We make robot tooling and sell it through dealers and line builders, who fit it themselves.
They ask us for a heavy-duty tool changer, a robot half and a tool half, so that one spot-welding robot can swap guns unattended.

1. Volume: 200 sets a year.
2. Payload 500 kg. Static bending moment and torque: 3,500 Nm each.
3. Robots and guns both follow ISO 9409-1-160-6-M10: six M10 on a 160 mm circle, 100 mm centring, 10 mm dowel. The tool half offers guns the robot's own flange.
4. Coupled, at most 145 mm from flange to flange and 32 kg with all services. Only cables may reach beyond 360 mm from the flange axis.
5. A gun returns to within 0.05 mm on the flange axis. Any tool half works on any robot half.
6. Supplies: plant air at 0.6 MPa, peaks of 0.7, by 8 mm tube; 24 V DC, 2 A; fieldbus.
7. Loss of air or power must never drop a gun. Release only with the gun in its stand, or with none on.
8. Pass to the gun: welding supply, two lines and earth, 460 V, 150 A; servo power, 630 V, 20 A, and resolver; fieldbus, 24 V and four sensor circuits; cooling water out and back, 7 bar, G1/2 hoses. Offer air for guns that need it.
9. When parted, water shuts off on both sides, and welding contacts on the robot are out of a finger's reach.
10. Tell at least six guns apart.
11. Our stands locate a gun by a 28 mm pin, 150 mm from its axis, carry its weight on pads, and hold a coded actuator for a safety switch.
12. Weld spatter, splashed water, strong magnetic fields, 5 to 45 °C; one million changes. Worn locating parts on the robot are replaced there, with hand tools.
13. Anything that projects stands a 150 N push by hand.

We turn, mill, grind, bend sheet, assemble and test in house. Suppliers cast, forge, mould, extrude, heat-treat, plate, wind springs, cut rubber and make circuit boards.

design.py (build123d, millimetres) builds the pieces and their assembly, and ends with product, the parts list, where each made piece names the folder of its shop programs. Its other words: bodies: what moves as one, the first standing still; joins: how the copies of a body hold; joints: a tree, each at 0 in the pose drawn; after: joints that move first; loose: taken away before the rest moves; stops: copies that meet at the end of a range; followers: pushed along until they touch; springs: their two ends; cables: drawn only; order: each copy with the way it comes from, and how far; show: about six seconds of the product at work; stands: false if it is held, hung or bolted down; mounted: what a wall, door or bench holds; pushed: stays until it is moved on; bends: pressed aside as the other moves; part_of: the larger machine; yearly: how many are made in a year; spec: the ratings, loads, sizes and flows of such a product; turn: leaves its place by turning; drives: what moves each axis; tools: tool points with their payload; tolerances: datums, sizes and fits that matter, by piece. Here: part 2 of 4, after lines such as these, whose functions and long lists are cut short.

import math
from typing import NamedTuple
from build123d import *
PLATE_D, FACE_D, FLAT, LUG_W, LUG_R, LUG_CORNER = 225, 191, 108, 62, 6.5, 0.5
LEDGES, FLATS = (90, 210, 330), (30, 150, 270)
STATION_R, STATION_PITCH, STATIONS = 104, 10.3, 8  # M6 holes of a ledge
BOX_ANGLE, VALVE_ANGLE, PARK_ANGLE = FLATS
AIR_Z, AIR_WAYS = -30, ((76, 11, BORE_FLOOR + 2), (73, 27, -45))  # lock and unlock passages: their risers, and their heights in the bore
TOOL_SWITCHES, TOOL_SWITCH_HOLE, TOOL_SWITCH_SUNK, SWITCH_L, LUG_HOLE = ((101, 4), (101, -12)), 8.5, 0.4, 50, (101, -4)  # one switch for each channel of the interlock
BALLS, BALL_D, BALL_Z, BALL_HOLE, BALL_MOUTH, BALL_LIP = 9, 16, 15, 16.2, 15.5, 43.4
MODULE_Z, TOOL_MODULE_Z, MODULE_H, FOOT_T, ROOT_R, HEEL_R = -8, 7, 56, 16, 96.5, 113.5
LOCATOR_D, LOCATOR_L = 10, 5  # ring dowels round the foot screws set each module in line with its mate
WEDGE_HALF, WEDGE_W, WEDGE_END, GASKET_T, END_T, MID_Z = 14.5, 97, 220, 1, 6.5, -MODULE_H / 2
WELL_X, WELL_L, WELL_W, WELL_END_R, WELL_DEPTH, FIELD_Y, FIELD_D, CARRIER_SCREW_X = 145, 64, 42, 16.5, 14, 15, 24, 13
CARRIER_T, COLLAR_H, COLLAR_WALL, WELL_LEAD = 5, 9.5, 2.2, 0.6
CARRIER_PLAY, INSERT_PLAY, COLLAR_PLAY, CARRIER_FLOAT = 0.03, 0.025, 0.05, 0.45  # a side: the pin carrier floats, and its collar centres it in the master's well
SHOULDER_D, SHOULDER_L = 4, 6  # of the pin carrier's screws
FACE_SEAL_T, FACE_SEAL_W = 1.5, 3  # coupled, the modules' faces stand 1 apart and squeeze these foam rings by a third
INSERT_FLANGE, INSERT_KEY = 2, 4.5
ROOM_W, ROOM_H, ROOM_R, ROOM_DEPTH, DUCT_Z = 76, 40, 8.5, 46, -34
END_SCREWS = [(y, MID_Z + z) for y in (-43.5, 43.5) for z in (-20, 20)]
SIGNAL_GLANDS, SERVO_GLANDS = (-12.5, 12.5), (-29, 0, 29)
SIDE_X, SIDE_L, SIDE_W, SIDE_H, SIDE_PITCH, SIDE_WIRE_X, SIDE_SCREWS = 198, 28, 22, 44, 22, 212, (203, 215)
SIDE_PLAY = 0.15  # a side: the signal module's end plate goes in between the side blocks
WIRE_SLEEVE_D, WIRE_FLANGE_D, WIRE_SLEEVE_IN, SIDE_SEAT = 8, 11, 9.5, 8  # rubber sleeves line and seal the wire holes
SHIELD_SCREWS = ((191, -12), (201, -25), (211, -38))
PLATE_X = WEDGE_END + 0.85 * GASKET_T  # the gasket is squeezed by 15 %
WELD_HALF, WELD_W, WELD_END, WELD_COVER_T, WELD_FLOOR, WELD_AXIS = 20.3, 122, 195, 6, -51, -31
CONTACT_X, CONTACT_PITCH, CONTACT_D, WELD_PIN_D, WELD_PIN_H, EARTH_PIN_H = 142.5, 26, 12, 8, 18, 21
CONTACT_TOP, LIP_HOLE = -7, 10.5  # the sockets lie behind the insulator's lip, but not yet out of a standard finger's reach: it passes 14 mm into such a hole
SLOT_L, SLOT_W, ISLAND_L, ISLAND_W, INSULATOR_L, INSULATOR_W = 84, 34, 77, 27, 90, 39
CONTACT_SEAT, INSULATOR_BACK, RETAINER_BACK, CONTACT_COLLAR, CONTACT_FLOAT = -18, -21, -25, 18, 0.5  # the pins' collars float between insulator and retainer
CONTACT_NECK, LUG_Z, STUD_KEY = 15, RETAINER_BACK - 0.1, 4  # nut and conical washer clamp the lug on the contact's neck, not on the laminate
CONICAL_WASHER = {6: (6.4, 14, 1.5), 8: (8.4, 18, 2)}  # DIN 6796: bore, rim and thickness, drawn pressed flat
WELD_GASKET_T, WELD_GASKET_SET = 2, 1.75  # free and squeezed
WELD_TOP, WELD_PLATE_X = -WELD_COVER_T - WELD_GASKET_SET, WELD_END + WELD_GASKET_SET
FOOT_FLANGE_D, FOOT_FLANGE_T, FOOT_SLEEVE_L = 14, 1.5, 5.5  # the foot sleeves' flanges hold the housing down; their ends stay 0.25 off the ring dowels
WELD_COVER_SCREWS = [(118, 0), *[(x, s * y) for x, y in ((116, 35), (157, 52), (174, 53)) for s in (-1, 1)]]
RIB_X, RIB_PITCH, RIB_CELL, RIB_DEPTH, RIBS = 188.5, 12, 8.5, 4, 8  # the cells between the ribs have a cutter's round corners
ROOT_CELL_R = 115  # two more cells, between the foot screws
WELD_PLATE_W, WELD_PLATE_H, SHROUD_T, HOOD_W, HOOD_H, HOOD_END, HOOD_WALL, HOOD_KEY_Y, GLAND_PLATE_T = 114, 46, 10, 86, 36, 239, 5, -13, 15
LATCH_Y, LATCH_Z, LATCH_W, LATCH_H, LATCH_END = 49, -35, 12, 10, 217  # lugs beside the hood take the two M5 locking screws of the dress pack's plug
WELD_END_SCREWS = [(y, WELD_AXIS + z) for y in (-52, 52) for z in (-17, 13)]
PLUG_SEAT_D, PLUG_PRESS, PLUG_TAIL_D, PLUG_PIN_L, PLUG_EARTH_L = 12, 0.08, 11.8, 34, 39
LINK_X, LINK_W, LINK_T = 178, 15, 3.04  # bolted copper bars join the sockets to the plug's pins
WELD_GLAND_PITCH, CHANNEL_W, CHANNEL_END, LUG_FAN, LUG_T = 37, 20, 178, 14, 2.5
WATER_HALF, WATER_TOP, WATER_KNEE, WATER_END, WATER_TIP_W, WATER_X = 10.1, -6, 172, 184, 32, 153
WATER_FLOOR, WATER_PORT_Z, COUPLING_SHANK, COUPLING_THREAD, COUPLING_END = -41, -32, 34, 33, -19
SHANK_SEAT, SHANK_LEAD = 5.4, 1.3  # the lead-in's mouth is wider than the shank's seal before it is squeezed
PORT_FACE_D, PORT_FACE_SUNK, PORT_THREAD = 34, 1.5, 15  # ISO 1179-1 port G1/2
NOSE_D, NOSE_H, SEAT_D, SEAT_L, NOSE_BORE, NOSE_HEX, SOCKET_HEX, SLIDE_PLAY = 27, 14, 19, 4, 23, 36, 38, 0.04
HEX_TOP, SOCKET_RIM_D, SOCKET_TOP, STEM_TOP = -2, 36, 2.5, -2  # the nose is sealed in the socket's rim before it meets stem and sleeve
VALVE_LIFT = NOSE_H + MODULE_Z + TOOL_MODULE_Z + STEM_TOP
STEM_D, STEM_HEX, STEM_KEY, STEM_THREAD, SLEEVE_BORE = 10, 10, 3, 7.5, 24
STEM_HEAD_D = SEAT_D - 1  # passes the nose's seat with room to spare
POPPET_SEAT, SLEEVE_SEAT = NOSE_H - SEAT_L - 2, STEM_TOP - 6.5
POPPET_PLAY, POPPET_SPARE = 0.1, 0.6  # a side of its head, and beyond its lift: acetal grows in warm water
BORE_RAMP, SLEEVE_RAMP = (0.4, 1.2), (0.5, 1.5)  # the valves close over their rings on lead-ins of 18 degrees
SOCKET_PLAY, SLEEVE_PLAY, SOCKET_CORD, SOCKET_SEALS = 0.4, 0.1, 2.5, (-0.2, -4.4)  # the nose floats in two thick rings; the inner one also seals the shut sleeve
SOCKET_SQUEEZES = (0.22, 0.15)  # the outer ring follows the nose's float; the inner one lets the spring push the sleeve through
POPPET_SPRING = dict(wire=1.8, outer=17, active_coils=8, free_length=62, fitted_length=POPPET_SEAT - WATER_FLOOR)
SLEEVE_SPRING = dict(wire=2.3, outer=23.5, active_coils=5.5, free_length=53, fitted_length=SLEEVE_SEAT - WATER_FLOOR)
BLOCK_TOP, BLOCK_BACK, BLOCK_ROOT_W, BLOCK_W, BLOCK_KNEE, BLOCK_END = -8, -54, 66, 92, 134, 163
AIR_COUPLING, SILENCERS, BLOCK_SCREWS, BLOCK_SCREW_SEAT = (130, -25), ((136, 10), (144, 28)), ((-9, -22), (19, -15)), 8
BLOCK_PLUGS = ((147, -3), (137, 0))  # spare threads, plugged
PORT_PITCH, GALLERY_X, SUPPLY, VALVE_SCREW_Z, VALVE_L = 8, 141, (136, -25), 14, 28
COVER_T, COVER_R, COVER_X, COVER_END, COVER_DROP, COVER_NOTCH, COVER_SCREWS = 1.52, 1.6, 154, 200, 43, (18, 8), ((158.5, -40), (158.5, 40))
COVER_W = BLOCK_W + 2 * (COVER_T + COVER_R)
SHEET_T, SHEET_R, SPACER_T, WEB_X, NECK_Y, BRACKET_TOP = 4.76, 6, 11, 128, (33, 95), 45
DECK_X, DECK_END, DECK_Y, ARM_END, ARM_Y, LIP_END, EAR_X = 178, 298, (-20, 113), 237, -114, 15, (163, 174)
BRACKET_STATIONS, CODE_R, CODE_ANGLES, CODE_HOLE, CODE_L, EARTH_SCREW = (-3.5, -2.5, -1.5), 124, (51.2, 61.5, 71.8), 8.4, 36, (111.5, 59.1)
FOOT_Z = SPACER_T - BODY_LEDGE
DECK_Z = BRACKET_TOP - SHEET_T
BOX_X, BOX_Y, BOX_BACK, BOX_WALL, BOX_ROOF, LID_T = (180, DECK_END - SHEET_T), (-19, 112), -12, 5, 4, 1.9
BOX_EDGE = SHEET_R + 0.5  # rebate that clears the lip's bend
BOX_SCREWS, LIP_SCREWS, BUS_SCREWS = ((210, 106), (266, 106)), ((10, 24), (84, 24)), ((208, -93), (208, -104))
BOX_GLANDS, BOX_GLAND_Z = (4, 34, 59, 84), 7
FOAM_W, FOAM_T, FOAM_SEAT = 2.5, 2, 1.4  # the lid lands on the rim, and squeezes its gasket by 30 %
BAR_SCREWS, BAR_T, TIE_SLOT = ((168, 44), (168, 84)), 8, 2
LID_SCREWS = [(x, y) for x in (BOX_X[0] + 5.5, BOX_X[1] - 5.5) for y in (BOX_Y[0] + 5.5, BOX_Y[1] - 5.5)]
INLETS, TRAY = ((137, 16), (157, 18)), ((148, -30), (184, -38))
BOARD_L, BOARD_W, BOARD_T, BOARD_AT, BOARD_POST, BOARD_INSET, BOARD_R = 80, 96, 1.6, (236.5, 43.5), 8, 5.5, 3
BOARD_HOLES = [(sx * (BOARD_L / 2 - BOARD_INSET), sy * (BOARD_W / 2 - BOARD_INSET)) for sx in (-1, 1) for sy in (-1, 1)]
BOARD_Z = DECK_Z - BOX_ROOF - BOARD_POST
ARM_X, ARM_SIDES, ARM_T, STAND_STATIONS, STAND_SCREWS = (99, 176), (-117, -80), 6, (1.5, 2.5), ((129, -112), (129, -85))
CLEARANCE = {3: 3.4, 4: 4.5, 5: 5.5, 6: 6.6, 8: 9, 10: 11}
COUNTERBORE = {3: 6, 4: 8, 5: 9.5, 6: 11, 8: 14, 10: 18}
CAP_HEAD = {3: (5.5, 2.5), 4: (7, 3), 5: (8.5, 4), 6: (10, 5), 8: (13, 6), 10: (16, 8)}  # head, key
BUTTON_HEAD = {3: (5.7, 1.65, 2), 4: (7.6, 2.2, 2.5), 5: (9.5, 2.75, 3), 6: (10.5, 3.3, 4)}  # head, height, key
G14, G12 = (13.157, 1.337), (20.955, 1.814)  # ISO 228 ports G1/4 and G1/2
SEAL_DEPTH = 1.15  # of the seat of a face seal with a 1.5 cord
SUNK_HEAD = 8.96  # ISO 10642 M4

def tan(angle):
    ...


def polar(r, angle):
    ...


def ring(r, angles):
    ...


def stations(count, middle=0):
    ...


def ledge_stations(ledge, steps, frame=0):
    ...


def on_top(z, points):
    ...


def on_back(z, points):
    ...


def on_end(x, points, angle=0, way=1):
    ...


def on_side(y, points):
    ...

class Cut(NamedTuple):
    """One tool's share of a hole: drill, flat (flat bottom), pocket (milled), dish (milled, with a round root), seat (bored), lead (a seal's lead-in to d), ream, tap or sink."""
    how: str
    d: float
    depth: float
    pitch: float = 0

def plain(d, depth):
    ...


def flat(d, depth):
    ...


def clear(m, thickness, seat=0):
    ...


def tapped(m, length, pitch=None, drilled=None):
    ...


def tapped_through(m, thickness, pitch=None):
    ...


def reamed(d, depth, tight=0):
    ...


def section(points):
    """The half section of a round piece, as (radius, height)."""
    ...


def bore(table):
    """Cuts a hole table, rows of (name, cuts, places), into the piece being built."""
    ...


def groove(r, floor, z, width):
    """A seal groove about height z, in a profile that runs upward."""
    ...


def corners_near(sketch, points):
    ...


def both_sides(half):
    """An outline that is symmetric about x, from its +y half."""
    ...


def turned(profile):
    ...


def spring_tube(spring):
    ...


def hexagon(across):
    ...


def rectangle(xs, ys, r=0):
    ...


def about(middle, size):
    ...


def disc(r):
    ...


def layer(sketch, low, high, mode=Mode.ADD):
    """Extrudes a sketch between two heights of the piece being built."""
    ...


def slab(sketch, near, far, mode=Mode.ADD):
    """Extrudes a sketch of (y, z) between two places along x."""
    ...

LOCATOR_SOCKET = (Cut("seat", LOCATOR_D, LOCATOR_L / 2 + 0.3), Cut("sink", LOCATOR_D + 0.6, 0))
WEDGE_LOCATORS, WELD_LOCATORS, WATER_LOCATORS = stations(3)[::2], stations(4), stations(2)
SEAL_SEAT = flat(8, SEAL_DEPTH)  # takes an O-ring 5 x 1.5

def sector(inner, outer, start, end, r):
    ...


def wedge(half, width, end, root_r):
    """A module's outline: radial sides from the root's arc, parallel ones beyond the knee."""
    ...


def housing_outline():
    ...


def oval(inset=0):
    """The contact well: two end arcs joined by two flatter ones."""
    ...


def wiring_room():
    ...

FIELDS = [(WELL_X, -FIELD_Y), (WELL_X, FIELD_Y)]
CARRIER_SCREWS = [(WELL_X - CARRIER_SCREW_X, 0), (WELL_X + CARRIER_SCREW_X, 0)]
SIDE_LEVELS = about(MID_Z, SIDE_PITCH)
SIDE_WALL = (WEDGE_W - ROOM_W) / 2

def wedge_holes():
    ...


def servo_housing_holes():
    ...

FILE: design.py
def signal_housing_holes():
    return wedge_holes() + [row for y in about(0, WEDGE_W) for row in (
        ("side block screws", tapped(4, 7.2), on_side(y, [(x, MID_Z) for x in SIDE_SCREWS])),
        ("side block wires", plain(WIRE_SLEEVE_D, SIDE_WALL + 4), on_side(y, [(SIDE_WIRE_X, z) for z in SIDE_LEVELS])))]


def tool_signal_housing_holes():
    return wedge_holes() + [("shield screws", tapped(4, 7.5), on_side(WEDGE_W / 2, SHIELD_SCREWS))]


def housing(holes):
    with BuildPart() as shell:
        layer(housing_outline(), -MODULE_H, 0)
        layer(disc(HEEL_R), -MODULE_H, -FOOT_T, Mode.SUBTRACT)
        layer(oval(), -WELL_DEPTH, 0, Mode.SUBTRACT)
        chamfer(shell.faces().sort_by(Axis.Z)[-1].inner_wires()[0].edges(), WELL_LEAD)
        slab(wiring_room(), WEDGE_END - ROOM_DEPTH, WEDGE_END, Mode.SUBTRACT)
        bore(holes)
    return shell.part


def make_servo_housing():
    return housing(servo_housing_holes())


def make_signal_housing():
    return housing(signal_housing_holes())


def make_tool_signal_housing():
    return housing(tool_signal_housing_holes())


def end_outline(play=0):
    return rectangle(about(0, WEDGE_W - 2 * play), (-MODULE_H, 0), 2)


def end_plate_holes(thread, places):
    return [("housing screws", clear(4, END_T, 2.5), on_end(PLATE_X + END_T, END_SCREWS)),
            ("cable entries", tapped_through(thread, END_T, 1.5), on_end(PLATE_X + END_T, [(y, MID_Z) for y in places]))]


def signal_plate_holes():
    return end_plate_holes(12, SIGNAL_GLANDS)


def servo_plate_holes():
    return end_plate_holes(20, SERVO_GLANDS)


def end_plate(holes, play=0):
    with BuildPart() as plate:
        slab(end_outline(play), PLATE_X, PLATE_X + END_T)
        bore(holes)
    return plate.part


def make_signal_plate():
    return end_plate(signal_plate_holes(), SIDE_PLAY)


def make_servo_plate():
    return end_plate(servo_plate_holes())


def gasket_outline():
    with BuildSketch() as outline:
        add(end_outline())
        add(rectangle(about(0, ROOM_W + 2), about(MID_Z, ROOM_H), ROOM_R), mode=Mode.SUBTRACT)
        with Locations(*END_SCREWS):
            Circle(CLEARANCE[4] / 2, mode=Mode.SUBTRACT)
    return outline.sketch


def make_end_gasket():
    with BuildPart() as gasket:
        slab(gasket_outline(), WEDGE_END, WEDGE_END + GASKET_T)
    return gasket.part


CARRIER_TOP, PIN_CARRIER_FLOOR, COLLAR_FOOT = CARRIER_T - WELL_DEPTH, SHOULDER_L - 0.1 - WELL_DEPTH, 0.3


def carrier_holes(screw_hole):
    return [("inserts", (Cut("pocket", FIELD_D + 2 * INSERT_PLAY, SHOULDER_L + 0.5), Cut("pocket", FIELD_D + 2.4, INSERT_FLANGE)), on_back(-WELL_DEPTH, FIELDS)),
            ("screws", plain(screw_hole, SHOULDER_L + 0.5), on_back(-WELL_DEPTH, CARRIER_SCREWS))]


def socket_carrier_holes():
    return carrier_holes(CLEARANCE[3])


def pin_carrier_holes():
    return carrier_holes(SHOULDER_D + 1)


def keyway():
    """Takes the keys of both inserts."""
    return rectangle(about(WELL_X, INSERT_KEY + 2 * INSERT_PLAY), about(0, 2 * FIELD_Y))


def make_socket_carrier():
    with BuildPart() as carrier:
        layer(oval(CARRIER_PLAY), -WELL_DEPTH, CARRIER_TOP)
        layer(keyway(), -WELL_DEPTH, INSERT_FLANGE - WELL_DEPTH, Mode.SUBTRACT)
        bore(socket_carrier_holes())
    return carrier.part


def make_pin_carrier():
    """Its collar guards the pins, and has found the master's well before they meet their sockets."""
    with BuildPart() as carrier:
        layer(oval(CARRIER_FLOAT), -WELL_DEPTH, COLLAR_FOOT)
        layer(oval(COLLAR_PLAY), COLLAR_FOOT, COLLAR_H)
        chamfer(carrier.edges().group_by(Axis.Z)[-1], WELL_LEAD)
        layer(oval(COLLAR_PLAY + COLLAR_WALL), PIN_CARRIER_FLOOR, COLLAR_H, Mode.SUBTRACT)
        layer(keyway(), -WELL_DEPTH, INSERT_FLANGE - WELL_DEPTH, Mode.SUBTRACT)
        bore(pin_carrier_holes())
    return carrier.part


def face_seal_outline():
    return oval(-WELL_LEAD - FACE_SEAL_W) - oval(-WELL_LEAD)


def make_face_seal():
    with BuildPart() as seal:
        layer(face_seal_outline(), 0, FACE_SEAL_T)
    return seal.part


def side_block_outline():
    return rectangle((SIDE_X, SIDE_X + SIDE_L), about(0, SIDE_H), 1.5)


def side_block_holes():
    """The block lies with its seat on z = 0."""
    return [("housing screws", clear(4, SIDE_W, SIDE_SEAT), on_top(SIDE_W, [(x, 0) for x in SIDE_SCREWS])),
            ("wires", plain(WIRE_SLEEVE_D, SIDE_W / 2) + flat(WIRE_FLANGE_D + 1.5, SEAL_DEPTH), on_back(0, [(SIDE_WIRE_X, y) for y in about(0, SIDE_PITCH)])),
            ("connectors", tapped(12, 9, 1.5, 19), on_end(SIDE_X, [(y, SIDE_W / 2) for y in about(0, SIDE_PITCH)], way=-1))]


def make_side_block():
    with BuildPart() as block:
        layer(side_block_outline(), 0, SIDE_W)
        bore(side_block_holes())
    return block.part


# ---------------------------------------------------------------- weld modules

CONTACTS = [(CONTACT_X, k * CONTACT_PITCH) for k in (-1, 0, 1)]


def weld_outline():
    return wedge(WELD_HALF, WELD_W, WELD_END, 4)


def contact_slot(length, width):
    with BuildSketch() as outline:
        with Locations((CONTACT_X, 0)):
            SlotOverall(length, width, rotation=90)
    return outline.sketch


def weld_channels():
    """One channel for each lug, with barriers between the phases."""
    half = CHANNEL_W / 2
    with BuildSketch() as outline:
        add(rectangle((CONTACT_X - half, CHANNEL_END + half), about(0, CHANNEL_W)))
        for s in (-1, 1):
            corners = [(CONTACT_X - half, CONTACT_PITCH - half), (CHANNEL_END + half, CONTACT_PITCH - half), (CHANNEL_END + half, WELD_GLAND_PITCH + half), (CONTACT_X - half, CONTACT_PITCH + half - 1)]
            Polygon(*[(x, s * y) for x, y in corners[::s]], align=None)
        fillet(outline.vertices(), 8.5)
    return outline.sketch


def weld_windows():
    with BuildSketch() as outline:
        with Locations((0, WELD_AXIS)):
            Circle(7.5)
        with Locations(*[(s * (CONTACT_PITCH + WELD_GLAND_PITCH) / 2, WELD_AXIS) for s in (-1, 1)]):
            SlotCenterToCenter(WELD_GLAND_PITCH - CONTACT_PITCH, 15)
    return outline.sketch


def weld_housing_holes():
    """Flanged steel sleeves spread the screws' load on the laminate. They end short of the ring dowels, so that the foot is always clamped."""
    return [("foot sleeves and ring dowels", reamed(LOCATOR_D, FOOT_T + WELD_TOP + 0.5)[:2], on_top(WELD_TOP, WELD_LOCATORS)),
            ("cover screws", tapped(3, 13), on_top(WELD_TOP, WELD_COVER_SCREWS)),
            ("end screws", tapped(4, 11), on_end(WELD_END, WELD_END_SCREWS))]


def make_weld_housing():
    with BuildPart() as shell:
        layer(weld_outline(), -MODULE_H, WELD_TOP)
        layer(disc(HEEL_R), -MODULE_H, -FOOT_T, Mode.SUBTRACT)
        layer(contact_slot(INSULATOR_L, INSULATOR_W), RETAINER_BACK, 0, Mode.SUBTRACT)
        layer(weld_channels(), WELD_FLOOR, 0, Mode.SUBTRACT)
        slab(weld_windows(), CHANNEL_END, WELD_END, Mode.SUBTRACT)
        bore(weld_housing_holes())
    return shell.part


def weld_gasket_outline():
    """It seals the rim, the barriers between the phases and the insulator's flange, and is the floor of the gap round the island."""
    with BuildSketch() as outline:
        add(weld_outline())
        Circle(STATION_R + FOOT_FLANGE_D / 2 + 0.5, mode=Mode.SUBTRACT)
        add(weld_channels() - contact_slot(INSULATOR_L, INSULATOR_W), mode=Mode.SUBTRACT)
        add(contact_slot(ISLAND_L, ISLAND_W), mode=Mode.SUBTRACT)
        with Locations(*WELD_COVER_SCREWS):
            Circle(CLEARANCE[3] / 2, mode=Mode.SUBTRACT)
    return outline.sketch


def make_weld_gasket():
    with BuildPart() as gasket:
        layer(weld_gasket_outline(), WELD_TOP, WELD_TOP + WELD_GASKET_T)
    return gasket.part


def weld_cover_outline():
    """Fingers reach between the foot screws."""
    with BuildSketch() as outline:
        add(weld_outline())
        with PolarLocations(STATION_R - 8, 4, -1.5 * STATION_PITCH, 4 * STATION_PITCH):
            SlotCenterToCenter(16, 12, mode=Mode.SUBTRACT)
    return outline.sketch


def rib_cells():
    with BuildSketch() as outline:
        with Locations((RIB_X, 0)):
            with GridLocations(0, RIB_PITCH, 1, RIBS):
                RectangleRounded(RIB_CELL, RIB_CELL, 2.1)
        with PolarLocations(ROOT_CELL_R, 2, -STATION_PITCH, 4 * STATION_PITCH):
            RectangleRounded(RIB_CELL, RIB_CELL, 2.1)
    return outline.sketch


def weld_cover_holes():
    return [("screws", clear(3, WELD_COVER_T, 3), on_top(0, WELD_COVER_SCREWS))]


def make_weld_cover():
    with BuildPart() as cover:
        layer(weld_cover_outline(), -WELD_COVER_T, 0)
        layer(contact_slot(SLOT_L, SLOT_W), -WELD_COVER_T, 0, Mode.SUBTRACT)
        layer(rib_cells(), -RIB_DEPTH, 0, Mode.SUBTRACT)
        bore(weld_cover_holes())
    return cover.part


WELD_COLLAR_H = WELD_COVER_T + 0.5


def weld_collar():
    return contact_slot(SLOT_L - 0.8, SLOT_W - 0.8), contact_slot(ISLAND_L + 0.8, ISLAND_W + 0.8)


def make_tool_weld_cover():
    """Its collar enters the gap round the master's insulator."""
    outside, inside = weld_collar()
    with BuildPart() as cover:
        layer(weld_cover_outline(), -WELD_COVER_T, 0)
        layer(outside, 0, WELD_COLLAR_H)
        layer(inside, -WELD_COVER_T, WELD_COLLAR_H, Mode.SUBTRACT)
        layer(rib_cells(), -RIB_DEPTH, 0, Mode.SUBTRACT)
        bore(weld_cover_holes())
    return cover.part


def weld_face_seal_outline():
    wider = 2 * FACE_SEAL_W + 0.4
    return contact_slot(SLOT_L + wider, SLOT_W + wider) - weld_collar()[0]


def make_weld_face_seal():
    with BuildPart() as seal:
        layer(weld_face_seal_outline(), 0, FACE_SEAL_T)
    return seal.part


def insulator_outline():
    return contact_slot(INSULATOR_L - 0.3, INSULATOR_W - 0.3)


CONTACT_SEAL_D, COLLAR_POCKET = 16.5, CONTACT_COLLAR + 2 * CONTACT_FLOAT  # the first takes an O-ring 13 x 1.5


def insulator_holes():
    """From the back: room for a contact's collar, for its seal and for its body, and the lip."""
    seat = CONTACT_SEAT - INSULATOR_BACK
    cuts = flat(COLLAR_POCKET, seat + 0.05) + flat(CONTACT_SEAL_D, seat + SEAL_DEPTH) + flat(CONTACT_D + 2 * CONTACT_FLOAT, CONTACT_TOP + 0.1 - INSULATOR_BACK) + plain(LIP_HOLE, 0.5 - INSULATOR_BACK)
    return [("contacts", cuts, on_back(INSULATOR_BACK, CONTACTS))]


def make_insulator():
    with BuildPart() as block:
        layer(insulator_outline(), INSULATOR_BACK, WELD_TOP)
        layer(contact_slot(ISLAND_L, ISLAND_W), WELD_TOP, 0)
        bore(insulator_holes())
    return block.part


def retainer_holes():
    return [("contacts", plain(CONTACT_NECK + 2 * CONTACT_FLOAT, INSULATOR_BACK - RETAINER_BACK + 0.5), on_top(INSULATOR_BACK, CONTACTS))]


def make_contact_retainer():
    with BuildPart() as plate:
        layer(insulator_outline(), RETAINER_BACK, INSULATOR_BACK)
        bore(retainer_holes())
    return plate.part


STUD_END, STUD_THREAD = LUG_Z - 16, LUG_Z - 1.5
SOCKET_D, SOCKET_L, BAND_Z, BAND_L, BAND_T = WELD_PIN_D + 0.2, EARTH_PIN_H + 0.5, CONTACT_TOP - 4.5, 5, 0.6


def stud_profile(collar):
    """Stud, neck, collar and body of a contact."""
    return [(0, STUD_END), (3.2, STUD_END), (4, STUD_END + 0.8), (4, LUG_Z), (CONTACT_NECK / 2, LUG_Z), (CONTACT_NECK / 2, INSULATOR_BACK), (collar / 2, INSULATOR_BACK), (collar / 2, CONTACT_SEAT),
            (CONTACT_D / 2, CONTACT_SEAT), (CONTACT_D / 2, CONTACT_TOP - 0.4), (CONTACT_D / 2 - 0.4, CONTACT_TOP)]


def stud_holes():
    return [("key socket", plain(STUD_KEY + 0.1, STUD_KEY + 1), on_back(STUD_END, [(0, 0)]))]


def weld_contact(profile):
    """A key in the stud's end holds it while the nut is tightened."""
    with BuildPart() as contact:
        revolve(section(profile), Axis.Z)
        bore(stud_holes())
        layer(hexagon(STUD_KEY), STUD_END, STUD_END + STUD_KEY - 0.5, Mode.SUBTRACT)
    return contact.part


def weld_socket_profile():
    """Its collar fills the insulator's pocket: only the pins float."""
    r = SOCKET_D / 2
    return stud_profile(COLLAR_POCKET - 0.1) + [(r + 0.7, CONTACT_TOP), (r, CONTACT_TOP - 0.7), *groove(r, WELD_PIN_D / 2 + BAND_T, BAND_Z, BAND_L)[::-1], (r, -SOCKET_L), (0, -SOCKET_L)]


def weld_pin_profile(height=WELD_PIN_H):
    r = WELD_PIN_D / 2
    return stud_profile(CONTACT_COLLAR) + [(r, CONTACT_TOP), (r, height - 1.5), (r - 1, height), (0, height)]


def make_weld_socket():
    return weld_contact(weld_socket_profile())


def make_weld_pin():
    return weld_contact(weld_pin_profile())


def make_earth_pin():
    """Longer than the others: it mates first and parts last."""
    return weld_contact(weld_pin_profile(EARTH_PIN_H))


# A plug pin has z = 0 in the shroud's back and points along z; its flat looks toward -x.
PLUG_FLAT, PLUG_SCREW_Z = LUG_Z - LINK_T - WELD_AXIS, LINK_X - WELD_PLATE_X


def plug_pin_profile(length=PLUG_PIN_L):
    """Knurled, and pressed in from the hood up to its collar, which takes the push of the plug."""
    r, tail, seat, collar, end = WELD_PIN_D / 2, PLUG_TAIL_D / 2, (PLUG_SEAT_D + PLUG_PRESS) / 2, CONTACT_COLLAR / 2, PLUG_SCREW_Z - LINK_W / 2
    return [(0, end), (tail - 0.5, end), (tail, end + 0.5), (tail, 0), (seat, 1), (seat, SHROUD_T), (collar, SHROUD_T), (collar, SHROUD_T + 2), (r, SHROUD_T + 2), (r, length - 1.5), (r - 1, length), (0, length)]


def plug_flat():
    return rectangle(about(0, 3 * LINK_W), (PLUG_SCREW_Z - 2 * LINK_W, PLUG_SCREW_Z + LINK_W / 2 + 0.5))


def plug_pin_holes():
    return [("link screw", tapped_through(6, PLUG_FLAT + PLUG_TAIL_D / 2), on_end(-PLUG_FLAT, [(0, PLUG_SCREW_Z)], way=-1))]


def plug_contact(length):
    with BuildPart() as pin:
        revolve(section(plug_pin_profile(length)), Axis.Z)
        slab(plug_flat(), -PLUG_TAIL_D, -PLUG_FLAT, Mode.SUBTRACT)
        bore(plug_pin_holes())
    return pin.part


def make_plug_pin():
    return plug_contact(PLUG_PIN_L)


def make_plug_earth_pin():
    """Longer than the others: it mates first and parts last."""
    return plug_contact(PLUG_EARTH_L)


def link_outline():
    """The bar has its origin on the socket's stud."""
    span = LINK_X - CONTACT_X
    with BuildSketch() as outline:
        with Locations((span / 2, 0)):
            SlotCenterToCenter(span, LINK_W)
        Circle(CONICAL_WASHER[8][0] / 2, mode=Mode.SUBTRACT)
        with Locations((span, 0)):
            Circle(CLEARANCE[6] / 2, mode=Mode.SUBTRACT)
    return outline.sketch


def make_link_bar():
    with BuildPart() as bar:
        layer(link_outline(), -LINK_T, 0)
    return bar.part


def weld_plate_outline():
    return rectangle(about(0, WELD_PLATE_W), about(WELD_AXIS - 1.5, WELD_PLATE_H), 4)


def weld_end_gasket_outline():
    """Two slots leave narrow bands, which four screws can squeeze."""
    with BuildSketch() as outline:
        add(weld_plate_outline())
        add(weld_windows(), mode=Mode.SUBTRACT)
        with Locations((0, WELD_AXIS)):
            with GridLocations(0, 32, 1, 2):
                SlotOverall(HOOD_W + 4, 7, mode=Mode.SUBTRACT)
        with Locations(*WELD_END_SCREWS):
            Circle(CLEARANCE[4] / 2, mode=Mode.SUBTRACT)
    return outline.sketch


def make_weld_end_gasket():
    with BuildPart() as gasket:
        slab(weld_end_gasket_outline(), WELD_END, WELD_END + WELD_GASKET_T)
    return gasket.part


def hood_outline(inset=0):
    """One bevelled corner and a keyway let the plug in one way only."""
    w, h, bevel = HOOD_W / 2 - inset, HOOD_H / 2 - inset, 11 - 0.6 * inset
    with BuildSketch() as outline:
        with Locations((0, WELD_AXIS)):
            Polygon((-w, -h), (w, -h), (w, h), (1.6 * bevel - w, h), (-w, h - bevel), align=None)
        fillet(outline.vertices(), 5.8 if inset else 4)
        if not inset:
            add(hood_keyway(), mode=Mode.SUBTRACT)
    return outline.sketch


def hood_keyway():
    return rectangle(about(HOOD_KEY_Y, 8), about(WELD_AXIS + HOOD_H / 2, 6), 2.9)


def latch_outline():
    """The hood with a lug on each side."""
    with BuildSketch() as outline:
        add(hood_outline())
        add(rectangle(about(0, 2 * LATCH_Y + LATCH_W), about(LATCH_Z, LATCH_H), 3))
        fillet(corners_near(outline, [(y, z) for y in about(0, HOOD_W) for z in about(LATCH_Z, LATCH_H)]), 2.9)
    return outline.sketch


PLUG_PINS, HOOD_FLOOR = [(y, WELD_AXIS) for _, y in CONTACTS], WELD_PLATE_X + SHROUD_T


def shroud_holes():
    return [("housing screws", clear(4, SHROUD_T), on_end(WELD_PLATE_X, WELD_END_SCREWS, way=-1)),
            ("plug pins", plain(PLUG_SEAT_D - 0.2, SHROUD_T + 2) + (Cut("ream", PLUG_SEAT_D, SHROUD_T + 1),), on_end(WELD_PLATE_X, PLUG_PINS, way=-1)),
            ("seals of the pins", flat(CONTACT_SEAL_D, SEAL_DEPTH), on_end(HOOD_FLOOR, PLUG_PINS)),
            ("locking screws", tapped(5, 12), on_end(LATCH_END, [(y, LATCH_Z) for y in about(0, 2 * LATCH_Y)]))]


def make_plug_shroud():
    with BuildPart() as shroud:
        slab(weld_plate_outline(), WELD_PLATE_X, HOOD_FLOOR)
        slab(latch_outline(), HOOD_FLOOR, LATCH_END)
        slab(hood_outline(), LATCH_END, HOOD_END)
        slab(hood_outline(HOOD_WALL), HOOD_FLOOR, HOOD_END, Mode.SUBTRACT)
        bore(shroud_holes())
    return shroud.part


WELD_GLANDS, GLAND_FACE = [(k * WELD_GLAND_PITCH, WELD_AXIS) for k in (-1, 0, 1)], WELD_PLATE_X + GLAND_PLATE_T


def gland_plate_holes():
    return [("housing screws", clear(4, GLAND_PLATE_T, GLAND_PLATE_T - SHROUD_T), on_end(GLAND_FACE, WELD_END_SCREWS)),
            ("glands", tapped(20, 10, 1.5, GLAND_PLATE_T + 0.5), on_end(GLAND_FACE, WELD_GLANDS))]


def make_gland_plate():
    with BuildPart() as plate:
        slab(weld_plate_outline(), WELD_PLATE_X, GLAND_FACE)
        bore(gland_plate_holes())
    return plate.part


# ---------------------------------------------------------------- water modules

def water_outline():
    knee, tip = (WATER_KNEE, WATER_KNEE * tan(WATER_HALF)), (WATER_END, WATER_TIP_W / 2)
    with BuildSketch() as outline:
        Polygon(*both_sides([polar(ROOT_R / 2, WATER_HALF), knee, tip]), align=None)
        Circle(ROOT_R, mode=Mode.SUBTRACT)
        fillet(corners_near(outline, both_sides([knee])), 18)
        fillet(corners_near(outline, both_sides([tip])), 12)
        fillet(corners_near(outline, ring(ROOT_R, (-WATER_HALF, WATER_HALF))), 2)
    return outline.sketch


def water_block_holes():
    cavity = (Cut("pocket", COUPLING_THREAD - 1.5, WATER_TOP - WATER_FLOOR), Cut("seat", COUPLING_SHANK, SHANK_SEAT), Cut("lead", COUPLING_SHANK, SHANK_LEAD),
              Cut("tap", COUPLING_THREAD, WATER_TOP - COUPLING_END + 3, 1.5))
    return [("foot screws", clear(6, FOOT_T + WATER_TOP), on_top(WATER_TOP, stations(2))),
            ("ring dowels", LOCATOR_SOCKET, on_back(-FOOT_T, WATER_LOCATORS)),
            ("coupling", cavity, on_top(WATER_TOP, [(WATER_X, 0)])),
            ("stem", tapped(6, 9.5, drilled=11.2), on_top(WATER_FLOOR, [(WATER_X, 0)])),
            ("spot face", (Cut("pocket", PORT_FACE_D, PORT_FACE_SUNK),), on_end(WATER_END, [(0, WATER_PORT_Z)])),
            ("hose port G1/2", tapped(G12[0], PORT_THREAD, G12[1], 20), on_end(WATER_END - PORT_FACE_SUNK, [(0, WATER_PORT_Z)]))]


def make_water_block():
    with BuildPart() as block:
        layer(water_outline(), -MODULE_H, WATER_TOP)
        layer(disc(HEEL_R), -MODULE_H, -FOOT_T, Mode.SUBTRACT)
        bore(water_block_holes())
    return block.part


SHANK_SEAL_Z, SOCKET_GUIDE_Z = WATER_TOP - 2.4, STEM_TOP - VALVE_LIFT - 0.5


def coupling_outside(across):
    """Thread, sealed shank and the flange that the hexagon is cut from."""
    thread, shank, flange = COUPLING_THREAD / 2, COUPLING_SHANK / 2 - 0.03, across / 2 + 2
    return [(thread - 1, COUPLING_END), (thread, COUPLING_END + 1), *groove(thread, thread - 1.1, WATER_TOP - 6.25, 2.5)[:3], (shank, WATER_TOP - 5),
            *groove(shank, COUPLING_SHANK / 2 - 1.2, SHANK_SEAL_Z, 2), (shank, WATER_TOP), (flange, WATER_TOP), (flange, HEX_TOP - 1), (flange - 2, HEX_TOP)]


def nose_profile():
    r, seat, room = NOSE_D / 2 - SLIDE_PLAY, SEAT_D / 2, NOSE_BORE / 2
    mouth = NOSE_H - SEAT_L - BORE_RAMP[0]
    return [(room, COUPLING_END), *coupling_outside(NOSE_HEX), (r, HEX_TOP), (r, NOSE_H - 1.5), (r - 0.6, NOSE_H), (seat + 0.5, NOSE_H), (seat, NOSE_H - 0.5),
            (seat, mouth + BORE_RAMP[1]), (seat + BORE_RAMP[0], mouth), (room, NOSE_H - SEAT_L - room + seat)]


def socket_profile():
    """Wide where the nose floats in its rings, and closer below, where it guides the sleeve."""
    nose, rim = NOSE_D / 2 - SLIDE_PLAY, SOCKET_RIM_D / 2
    r, guide = nose + SOCKET_PLAY, nose + SLEEVE_PLAY
    grooves = [corner for z, squeeze in zip(SOCKET_SEALS, SOCKET_SQUEEZES) for corner in groove(r, nose + (1 - squeeze) * SOCKET_CORD, z, 3.2)[::-1]]
    return [(guide, COUPLING_END), *coupling_outside(SOCKET_HEX), (rim, HEX_TOP), (rim, SOCKET_TOP - 0.5), (rim - 0.5, SOCKET_TOP), (r + 0.6, SOCKET_TOP), (r, SOCKET_TOP - 0.6), *grooves,
            (r, SOCKET_GUIDE_Z), (guide, SOCKET_GUIDE_Z - 0.5)]


def with_hexagon(profile, across, low, high):
    with BuildPart() as piece:
        revolve(section(profile), Axis.Z)
        layer(disc(across) - hexagon(across), low, high, Mode.SUBTRACT)
    return piece.part


def make_water_nose():
    return with_hexagon(nose_profile(), NOSE_HEX, WATER_TOP, HEX_TOP)


def make_water_socket():
    return with_hexagon(socket_profile(), SOCKET_HEX, WATER_TOP, HEX_TOP)


def valve_head(d, top, play=SLIDE_PLAY):
    """A head that fills a seat of that diameter, with its seal groove; from below upward."""
    r = d / 2 - play
    return [(r, top - SEAT_L + play), *groove(r, d / 2 - 1.2, top - SEAT_L / 2, 2), (r, top - 0.3), (r - 0.3, top), (0, top)]


POPPET_END = -13
GUIDE_SHOULDER = POPPET_END - VALVE_LIFT - POPPET_SPARE


def poppet_profile():
    r = SEAT_D / 2 + 1
    return [(3, POPPET_END), (5.5, POPPET_END), (6, POPPET_END + 0.5), (6, POPPET_SEAT), (r, POPPET_SEAT), (r, NOSE_H - SEAT_L - 1), *valve_head(SEAT_D, NOSE_H, POPPET_PLAY), (0, POPPET_SEAT + 1), (3, POPPET_SEAT + 1)]


def stem_foot(r, top):
    end = WATER_FLOOR - STEM_THREAD
    return [(0, end), (2.4, end), (3, end + 0.6), *groove(3, 2.3, WATER_FLOOR - 1, 2)[:3], (r, WATER_FLOOR), (r, top)]


def poppet_guide_profile():
    top = POPPET_END + 7
    return stem_foot(STEM_HEX / 2 + 0.6, GUIDE_SHOULDER) + [(2.96, GUIDE_SHOULDER), (2.96, top - 0.6), (2.4, top), (0, top)]


def stem_profile():
    return stem_foot(STEM_D / 2, STEM_TOP - SEAT_L - (STEM_HEAD_D - STEM_D) / 2) + valve_head(STEM_HEAD_D, STEM_TOP)


def sleeve_profile():
    r, seat, room, end = NOSE_D / 2 - SLIDE_PLAY, STEM_HEAD_D / 2, SLEEVE_BORE / 2, COUPLING_END - 1.5
    return [(room, end), (r + 1.5, end), (r + 1.5, COUPLING_END), (r, COUPLING_END), (r, STEM_TOP - SLEEVE_RAMP[1]), (r - SLEEVE_RAMP[0], STEM_TOP),
            (seat + BORE_RAMP[0], STEM_TOP), (seat, STEM_TOP - BORE_RAMP[1]), (seat, SLEEVE_SEAT + BORE_RAMP[1]), (seat + BORE_RAMP[0], SLEEVE_SEAT), (room, SLEEVE_SEAT)]


def make_poppet():
    return turned(poppet_profile())


def make_poppet_guide():
    return with_hexagon(poppet_guide_profile(), STEM_HEX, WATER_FLOOR, GUIDE_SHOULDER)


def stem_holes():
    return [("key socket", plain(STEM_KEY + 0.1, STEM_KEY + 1.5), on_top(STEM_TOP, [(0, 0)]))]


def make_valve_stem():
    with BuildPart() as stem:
        revolve(section(stem_profile()), Axis.Z)
        bore(stem_holes())
        layer(hexagon(STEM_KEY), STEM_TOP - STEM_KEY, STEM_TOP, Mode.SUBTRACT)
    return stem.part


def make_valve_sleeve():
    return turned(sleeve_profile())


def make_poppet_spring():
    return spring_tube(POPPET_SPRING)


def make_sleeve_spring():
    return spring_tube(SLEEVE_SPRING)


# ---------------------------------------------------------------- valve module

VALVE_YS = [y for _, y, _ in AIR_WAYS]
VALVE_SCREWS = [(y, AIR_Z + s * VALVE_SCREW_Z) for y in VALVE_YS for s in (-1, 1)]
GALLERY_Z = AIR_Z - PORT_PITCH


def valve_block_outline():
    with BuildSketch() as outline:
        Polygon(*both_sides([(FLAT, BLOCK_ROOT_W / 2), (BLOCK_KNEE, BLOCK_W / 2), (BLOCK_END, BLOCK_W / 2)]), align=None)
        fillet(corners_near(outline, both_sides([(BLOCK_KNEE, BLOCK_W / 2)])), 10)
    return outline.sketch

def valve_block_holes():
    """Each valve stands on its exhaust, work and supply port, from the top down."""
    length = BLOCK_END - FLAT
    return [
        ("air coupling", tapped(16, 10, 1.5, 16) + plain(6, BLOCK_TOP - GALLERY_Z), on_top(BLOCK_TOP, [AIR_COUPLING])),
        ("silencers", tapped(5, 6, drilled=BLOCK_TOP - AIR_Z - PORT_PITCH + 2), on_top(BLOCK_TOP, SILENCERS)),
        ("cover screws", tapped(4, 9), on_top(BLOCK_TOP, COVER_SCREWS)),
        ("spare threads", tapped(4, 6.5), on_top(BLOCK_TOP, BLOCK_PLUGS)),
        ("supply port G1/4", tapped(G14[0], 10, G14[1], GALLERY_Z - BLOCK_BACK + 2), on_back(BLOCK_BACK, [SUPPLY])),
        *[("supply gallery", tapped(8, 11, 1, BLOCK_W / 2 + 1), on_side(y, [(GALLERY_X, GALLERY_Z)])) for y in about(0, BLOCK_W)],
        ("work ports", plain(4, length / 2 + 1), on_end(BLOCK_END, [(y, AIR_Z) for y in VALVE_YS])),
        ("work ports and their seals", plain(5, length / 2 + 1) + SEAL_SEAT, on_end(FLAT, [(y, AIR_Z) for y in VALVE_YS], way=-1)),
        ("supply ports", plain(3, BLOCK_END - GALLERY_X), on_end(BLOCK_END, [(y, GALLERY_Z) for y in VALVE_YS])),
        *[("exhaust port", plain(3.5, BLOCK_END - x), on_end(BLOCK_END, [(y, AIR_Z + PORT_PITCH)])) for (x, _), y in zip(SILENCERS, VALVE_YS)],
        ("valve screws", tapped(3, 8), on_end(BLOCK_END, VALVE_SCREWS)),
        ("body screws", plain(CLEARANCE[5], length / 2 + 1) + flat(COUNTERBORE[5], BLOCK_SCREW_SEAT), on_end(BLOCK_END, BLOCK_SCREWS)),
        ("body screws", plain(CLEARANCE[5], length / 2 + 1), on_end(FLAT, BLOCK_SCREWS, way=-1)),
    ]


def make_valve_block():
    with BuildPart() as block:
        layer(valve_block_outline(), BLOCK_BACK, BLOCK_TOP)
        bore(valve_block_holes())
    return block.part


def quarter(centre, thickness, radius, sx, sy):
    """The section of one right-angled bend."""
    with BuildSketch() as outline:
        with Locations(centre):
            Circle(radius + thickness)
            Circle(radius, mode=Mode.SUBTRACT)
        with Locations((centre[0] + sx * (radius + thickness) / 2, centre[1] + sy * (radius + thickness) / 2)):
            Rectangle(radius + thickness, radius + thickness, mode=Mode.INTERSECT)
    return outline.sketch


def across(sketch, near, far):
    """Extrudes a sketch of (x, z) between two places along y."""
    extrude(Plane.XZ.offset(-near) * sketch, far - near, dir=(0, 1, 0))


COVER_BEND = COVER_T + COVER_R
COVER_FLAP = BLOCK_W / 2 - 2  # half the width of the end flap


def cover_deck():
    with BuildSketch() as outline:
        add(rectangle((COVER_X, COVER_END - COVER_BEND), about(0, BLOCK_W)))
        add(rectangle(about(COVER_END, 2 * COVER_NOTCH[1]), about(0, COVER_NOTCH[0])), mode=Mode.SUBTRACT)
        with Locations(*COVER_SCREWS):
            Circle(CLEARANCE[4] / 2, mode=Mode.SUBTRACT)
    return outline.sketch


def make_valve_cover():
    knee, low = BLOCK_TOP - COVER_R, BLOCK_TOP + COVER_T - COVER_DROP
    with BuildPart() as cover:
        layer(cover_deck(), BLOCK_TOP, BLOCK_TOP + COVER_T)
        for s in (-1, 1):
            side = quarter((s * BLOCK_W / 2, knee), COVER_T, COVER_R, s, 1) + rectangle(about(s * (COVER_W - COVER_T) / 2, COVER_T), (low, knee))
            slab(side, COVER_X, COVER_END - COVER_BEND - 2)
            flap = quarter((COVER_END - COVER_BEND, knee), COVER_T, COVER_R, 1, 1) + rectangle((COVER_END - COVER_T, COVER_END), (low, knee))
            across(flap, *sorted((s * COVER_NOTCH[0] / 2, s * COVER_FLAP)))
    return cover.part


# ---------------------------------------------------------------- bracket, control box and stand switch

BRACKET_SCREWS = ledge_stations(LEDGES[0], BRACKET_STATIONS, BOX_ANGLE)
CODE_SWITCHES = ring(CODE_R, [a - BOX_ANGLE for a in CODE_ANGLES])
EARTH_AT = polar(EARTH_SCREW[0], EARTH_SCREW[1] - BOX_ANGLE)
FOOT_END, DECK_START, LIP_START = WEB_X - SHEET_R, WEB_X + SHEET_T + SHEET_R, DECK_END - SHEET_T - SHEET_R
FOOT_EDGE = LEDGES[0] - 1.05 * STATION_PITCH - BOX_ANGLE  # beside the signal module


def spacer_outline():
    return sector(ROOT_R, HEEL_R + 3, math.degrees(math.asin(NECK_Y[0] / ROOT_R)) - 0.5, FOOT_EDGE, 6.5)


def spacer_holes():
    return [("bracket screws", clear(6, SPACER_T), on_top(SPACER_T, BRACKET_SCREWS)), ("earth screw", tapped_through(4, SPACER_T), on_top(SPACER_T, [EARTH_AT]))]


def make_bracket_spacer():
    with BuildPart() as spacer:
        layer(spacer_outline(), 0, SPACER_T)
        bore(spacer_holes())
    return spacer.part


def bracket_foot():
    shoulder = (NECK_Y[1] / tan(FOOT_EDGE), NECK_Y[1])
    with BuildSketch() as outline:
        Polygon((FOOT_END, NECK_Y[0]), (FOOT_END, NECK_Y[1]), shoulder, (NECK_Y[0] / tan(FOOT_EDGE), NECK_Y[0]), align=None)
        Circle(ROOT_R, mode=Mode.SUBTRACT)
        fillet(corners_near(outline, [shoulder]), 12)
        fillet(corners_near(outline, [polar(ROOT_R, FOOT_EDGE), (ROOT_R - 6, NECK_Y[0])]), 7)
        for points, d in ((BRACKET_SCREWS, CLEARANCE[6]), ([EARTH_AT], CLEARANCE[4])):
            with Locations(*points):
                Circle(d / 2, mode=Mode.SUBTRACT)
    return outline.sketch


def bracket_deck():
    """Neck, two ears, the deck over the control box and the arm over the bus block."""
    ends = [(DECK_X, ARM_Y), (ARM_END, ARM_Y)]
    with BuildSketch() as outline:
        Polygon((DECK_START, NECK_Y[0]), (EAR_X[0], NECK_Y[0]), (EAR_X[0], NECK_Y[0] - 12), (EAR_X[1], NECK_Y[0] - 12), (EAR_X[1], NECK_Y[0] - 4), (DECK_X, NECK_Y[0] - 4), *ends,
                (ARM_END, DECK_Y[0]), (LIP_START, DECK_Y[0]), (LIP_START, DECK_Y[1]), (DECK_X + 2, DECK_Y[1]), (DECK_X + 2, NECK_Y[1] + 6), (EAR_X[1] + 1, NECK_Y[1] + 6),
                (EAR_X[1] + 1, DECK_Y[1]), (EAR_X[0], DECK_Y[1]), (EAR_X[0], NECK_Y[1]), (DECK_START, NECK_Y[1]), align=None)
        fillet(corners_near(outline, ends), 7)
        fillet(corners_near(outline, [(ARM_END, DECK_Y[0]), (EAR_X[0], NECK_Y[0]), (EAR_X[0], NECK_Y[1])]), 3)
    return outline.sketch


DECK_SCREWS = on_top(BRACKET_TOP, BOX_SCREWS + BUS_SCREWS + BAR_SCREWS) + on_end(DECK_END, LIP_SCREWS)


def make_bracket():
    low, high = FOOT_Z + SHEET_T + SHEET_R, DECK_Z - SHEET_R
    with BuildPart() as bracket:
        layer(bracket_foot(), FOOT_Z, FOOT_Z + SHEET_T)
        across(quarter((FOOT_END, low), SHEET_T, SHEET_R, 1, -1) + rectangle((WEB_X, WEB_X + SHEET_T), (low, high)) + quarter((DECK_START, high), SHEET_T, SHEET_R, -1, 1), *NECK_Y)
        layer(bracket_deck(), DECK_Z, BRACKET_TOP)
        across(quarter((LIP_START, high), SHEET_T, SHEET_R, 1, 1) + rectangle((DECK_END - SHEET_T, DECK_END), (LIP_END, high)), *DECK_Y)
        bore([("deck screws", flat(CLEARANCE[4], SHEET_T) + (Cut("sink", SUNK_HEAD, 0),), DECK_SCREWS), ("coding switches", flat(CODE_HOLE, SHEET_T), on_back(FOOT_Z, CODE_SWITCHES))])
    return bracket.part


BOARD_POSTS = [(BOARD_AT[0] + x, BOARD_AT[1] + y) for x, y in BOARD_HOLES]


def box_outline():
    return rectangle(BOX_X, BOX_Y, 4)


def box_room(wider=0):
    """The wall is thick where the deck's screws enter, and at the corners."""
    wall = BOX_WALL - wider
    return rectangle((BOX_X[0] + wall + 2, BOX_X[1] - wall - 2), (BOX_Y[0] + wall - 1, BOX_Y[1] - BOX_WALL - wall), 14 + wider)


def lid_gasket_outline():
    return box_room(FOAM_W - 0.1) - box_room()


def make_lid_gasket():
    with BuildPart() as gasket:
        layer(lid_gasket_outline(), BOX_BACK + FOAM_SEAT - FOAM_T, BOX_BACK + FOAM_SEAT)
    return gasket.part


def box_holes():
    return [("deck screws", tapped(4, 10), on_top(DECK_Z, BOX_SCREWS)),
            ("lid screws", tapped(4, 10), on_back(BOX_BACK, LID_SCREWS)),
            ("board screws", tapped(3, 8), on_back(BOARD_Z, BOARD_POSTS)),
            ("glands", tapped_through(16, BOX_WALL + 2, 1.5), on_end(BOX_X[0], [(y, BOX_GLAND_Z) for y in BOX_GLANDS], way=-1)),
            ("lip screws", tapped_through(4, BOX_WALL + 2), on_end(BOX_X[1], LIP_SCREWS))]


def box_recess():
    """Room for the leads behind the board."""
    length, width = BOARD_L - 2 * BOARD_INSET, BOARD_W - 2 * BOARD_INSET
    with BuildSketch() as outline:
        with Locations(BOARD_AT):
            RectangleRounded(length + 20, width - 9, 10)
            RectangleRounded(length - 9, width + 26, 10)
    return outline.sketch


def make_control_box():
    with BuildPart() as box:
        layer(box_outline(), BOX_BACK, DECK_Z)
        layer(rectangle((BOX_X[1] - BOX_EDGE, BOX_X[1]), BOX_Y), DECK_Z - BOX_EDGE, DECK_Z, Mode.SUBTRACT)
        layer(box_room(), BOX_BACK, BOARD_Z, Mode.SUBTRACT)
        layer(box_room(FOAM_W), BOX_BACK, BOX_BACK + FOAM_SEAT, Mode.SUBTRACT)
        layer(box_recess(), BOARD_Z, DECK_Z - BOX_ROOF, Mode.SUBTRACT)
        bore(box_holes())
    return box.part


def lid_outline():
    """The lid runs on as a cable tray, with a finger that carries the two inlets."""
    (x0, y0), (x1, y1) = TRAY
    with BuildSketch() as outline:
        Polygon((BOX_X[1], BOX_Y[0]), (BOX_X[1], BOX_Y[1]), (BOX_X[0], BOX_Y[1]), (BOX_X[0], 29), (INLETS[0][0] - 11, 29), (INLETS[0][0] - 11, 5), (x0 + 4, 5), (x0, y0), (x1, y1), (x1 + 14, BOX_Y[0]), align=None)
        fillet(outline.vertices(), 4)
        for points, d in ((LID_SCREWS, CLEARANCE[4]), (INLETS, 12.3)):
            with Locations(*points):
                Circle(d / 2, mode=Mode.SUBTRACT)
    return outline.sketch


def make_box_lid():
    with BuildPart() as lid:
        layer(lid_outline(), BOX_BACK - LID_T, BOX_BACK)
    return lid.part


def bar_outline():
    (x, near), (_, far) = BAR_SCREWS
    return rectangle(about(x, BAR_T + 2), (near - 6, far + 6), 3)


def tie_slot():
    (x, near), (_, far) = BAR_SCREWS
    return rectangle(about(x, 5 * BAR_T), (near + 8, far - 8))


def bar_holes():
    return [("deck screws", tapped_through(4, BAR_T), on_top(DECK_Z, BAR_SCREWS))]


def make_cable_bar():
    """Ties through its slot take the pull off the glands."""
    with BuildPart() as bar:
        layer(bar_outline(), DECK_Z - BAR_T, DECK_Z)
        layer(tie_slot(), DECK_Z - TIE_SLOT, DECK_Z, Mode.SUBTRACT)
        bore(bar_holes())
    return bar.part


def make_interlock_board():
    with BuildPart() as board:
        with BuildSketch():
            RectangleRounded(BOARD_L, BOARD_W, BOARD_R)
            with Locations(*BOARD_HOLES):
                Circle(1.6, mode=Mode.SUBTRACT)
        extrude(amount=BOARD_T)
    return board.part


STAND_FOOT_SCREWS = ledge_stations(LEDGES[1], STAND_STATIONS, PARK_ANGLE)


def stand_plate_outline():
    edge = LEDGES[1] + 1.03 * STATION_PITCH - PARK_ANGLE
    knee, heel = (ARM_SIDES[0] / tan(edge), ARM_SIDES[0]), (ARM_X[0], -50)
    with BuildSketch() as outline:
        Polygon(polar(ROOT_R / 2, edge), knee, (ARM_X[1], ARM_SIDES[0]), (ARM_X[1], ARM_SIDES[1]), (ARM_X[0], ARM_SIDES[1]), heel, polar(ROOT_R / 2, edge + 2 * STATION_PITCH), align=None)
        Circle(ROOT_R, mode=Mode.SUBTRACT)
        fillet(corners_near(outline, [(ARM_X[0], ARM_SIDES[1])]), 6.5)
        fillet(corners_near(outline, [knee, heel, (ARM_X[1], ARM_SIDES[0]), (ARM_X[1], ARM_SIDES[1])]), 3)
    return outline.sketch


def stand_plate_holes():
    return [("foot screws", clear(6, FOOT_T, 6.5), on_top(0, STAND_FOOT_SCREWS)), ("switch screws", clear(4, ARM_T) + flat(8, 2.5), on_top(0, STAND_SCREWS))]


def make_stand_plate():
    with BuildPart() as plate:
        layer(stand_plate_outline(), -FOOT_T, 0)
        layer(disc(2 * PLATE_D) - disc(HEEL_R + 2), -FOOT_T, -ARM_T, Mode.SUBTRACT)
        bore(stand_plate_holes())
    return plate.part


# ---------------------------------------------------------------- bought parts

def shank(m, length):
    return [(0, -length), (m / 2 - 0.5, -length), (m / 2, 0.5 - length), (m / 2, 0)]


def keyed(profile, key, top, depth):
    with BuildPart() as screw:
        revolve(section(profile), Axis.Z)
        layer(hexagon(key), top - depth, top, Mode.SUBTRACT)
    return screw.part


def cap_screw(m, length):
    head, key = CAP_HEAD[m]
    return keyed(shank(m, length) + [(head / 2, 0), (head / 2, 0.9 * m), (head / 2 - 0.1 * m, m), (0, m)], key, m, 0.55 * m)


def button_screw(m, length):
    head, high, key = BUTTON_HEAD[m]
    return keyed(shank(m, length) + [(head / 2, 0), (head / 2, 0.15 * high), (0.45 * head, 0.4 * high), (0.7 * key, high), (0, high)], key, high, 0.6 * high)


def make_sunk_screw():
    return keyed(shank(4, 12)[:3] + [(2, 2 - SUNK_HEAD / 2), (SUNK_HEAD / 2, 0), (0, 0)], 2.5, 0, 1.6)


def make_shoulder_screw():
    """Its shoulder stands on z = 0."""
    r, top = SHOULDER_D / 2, SHOULDER_L + 3
    return keyed(shank(3, 7) + [(r, 0), (r, SHOULDER_L), (3.5, SHOULDER_L), (3.5, top - 0.3), (3.2, top), (0, top)], 2, top, 1.5)


def screw_plug(m, length):
    return keyed(shank(m, length) + [(0, 0)], m / 2, 0, length / 2)


def nut(m, across, height):
    return with_hexagon([(m / 2, 0), (across / 2, 0), (0.58 * across, 0.8), (0.58 * across, height - 0.8), (across / 2, height), (m / 2, height)], across, 0, height)


def make_lock_nut():
    with BuildPart() as body:
        add(nut(8, 13, 6.8))
        add(turned([(4, 6.8), (6.1, 6.8), (6.1, 8.3), (5.2, 9.2), (4, 9.2)]))
    return body.part


def tube(inner, outer, low, high):
    return turned([(inner / 2, low), (outer / 2, low), (outer / 2, high), (inner / 2, high)])


def dowel(d, length):
    return turned([(0, 0), (d / 2 - 0.3, 0), (d / 2, 0.8), (d / 2, length - 0.8), (d / 2 - 0.3, length), (0, length)])


def conical_washer(m):
    inner, outer, thickness = CONICAL_WASHER[m]
    return tube(inner, outer, 0, thickness)


def make_foot_sleeve():
    r, inner, end = LOCATOR_D / 2 - 0.02, CLEARANCE[6] / 2, -FOOT_SLEEVE_L
    return turned([(inner, end), (r - 0.3, end), (r, end + 0.3), (r, 0), (FOOT_FLANGE_D / 2, 0), (FOOT_FLANGE_D / 2, FOOT_FLANGE_T), (inner, FOOT_FLANGE_T)])


def o_ring(inner, cord):
    with BuildPart() as seal:
        Torus((inner + cord) / 2, cord / 2)
    return seal.part


def make_ball():
    with BuildPart() as ball:
        Sphere(BALL_D / 2)
    return ball.part


def fitting(thread, length, across, hex_h, barrel):
    """A threaded body with a hexagon; barrel runs from the hexagon's top to the thread's end."""
    corner = 0.56 * across
    return with_hexagon([(thread / 2 - 0.7, -length), (thread / 2, 0.7 - length), (thread / 2, 0), (corner, 0), (corner, hex_h - 0.7), (across / 2, hex_h), *barrel], across, 0, hex_h)


def gland(thread, length, across, height, cable):
    neck, low, high, corner = 0.4 * across, 0.24 * height, 0.64 * height, 0.56 * across
    return with_hexagon([(thread / 2 - 0.7, -length), (thread / 2, 0.7 - length), (thread / 2, 0), (corner, 0), (corner, low), (neck, low), (neck, low + 1), (corner, low + 1), (corner, high),
                         (0.48 * across, high + 0.7), (0.45 * across, 0.85 * height), (cable / 2 + 1.2, height), (cable / 2, height), (cable / 2, -length)], across, 0, high + 0.7)


def make_m12_connector():
    return fitting(12, 7, 14, 3.5, [(6, 3.5), (6, 14), (5, 14), (5, 6), (0, 6), (0, -7)])


def make_m23_connector():
    return fitting(20, 6, 24, 4, [(11, 4), (11, 16), (10, 16), (10, 17.5), (11.5, 17.5), (11.5, 29), (10.8, 30), (9.5, 30), (9.5, 14), (0, 14), (0, -6)])


def make_blanking_plug():
    return fitting(20, 6, 22, 8, [(0, 8), (0, -6)])


def make_side_plug():
    return keyed(shank(20, 6) + [(12, 0), (12, 2), (11, 3), (0, 3)], 8, 3, 4)


def make_air_coupling():
    """Offers air to tools that carry an air module; it stays shut against this tool half, which has none."""
    return fitting(16, 9, 24, 5, [(10, 5), (10, 11), (9, 12), (7, 12), (7, 9), (0, 9), (0, -9)])


def make_air_fitting():
    return fitting(G14[0], 7, 16, 5.5, [(6.9, 5.5), (6.9, 18.5), (6, 18.5), (6, 21), (4, 21), (4, 2.5), (3, 2.5), (3, -7)])


def make_silencer():
    return turned(shank(5, 4.5) + [(4.5, 0), (4.5, 2), (3.5, 3), (0, 3)])


def make_inlet():
    """A bulkhead connector with the dress pack's cap on it; it hangs from z = 0."""
    return turned([(0, -46), (5.5, -46), (6, -45), (6, -36), (7.5, -36), (7.5, -26), (6.5, -26), (7.5, -8), (8, -3), (8, 0), (6, 0), (6, 8.5), (0, 8.5)])


def make_proximity_switch():
    return turned(shank(8, SWITCH_L) + [(0, 0)])
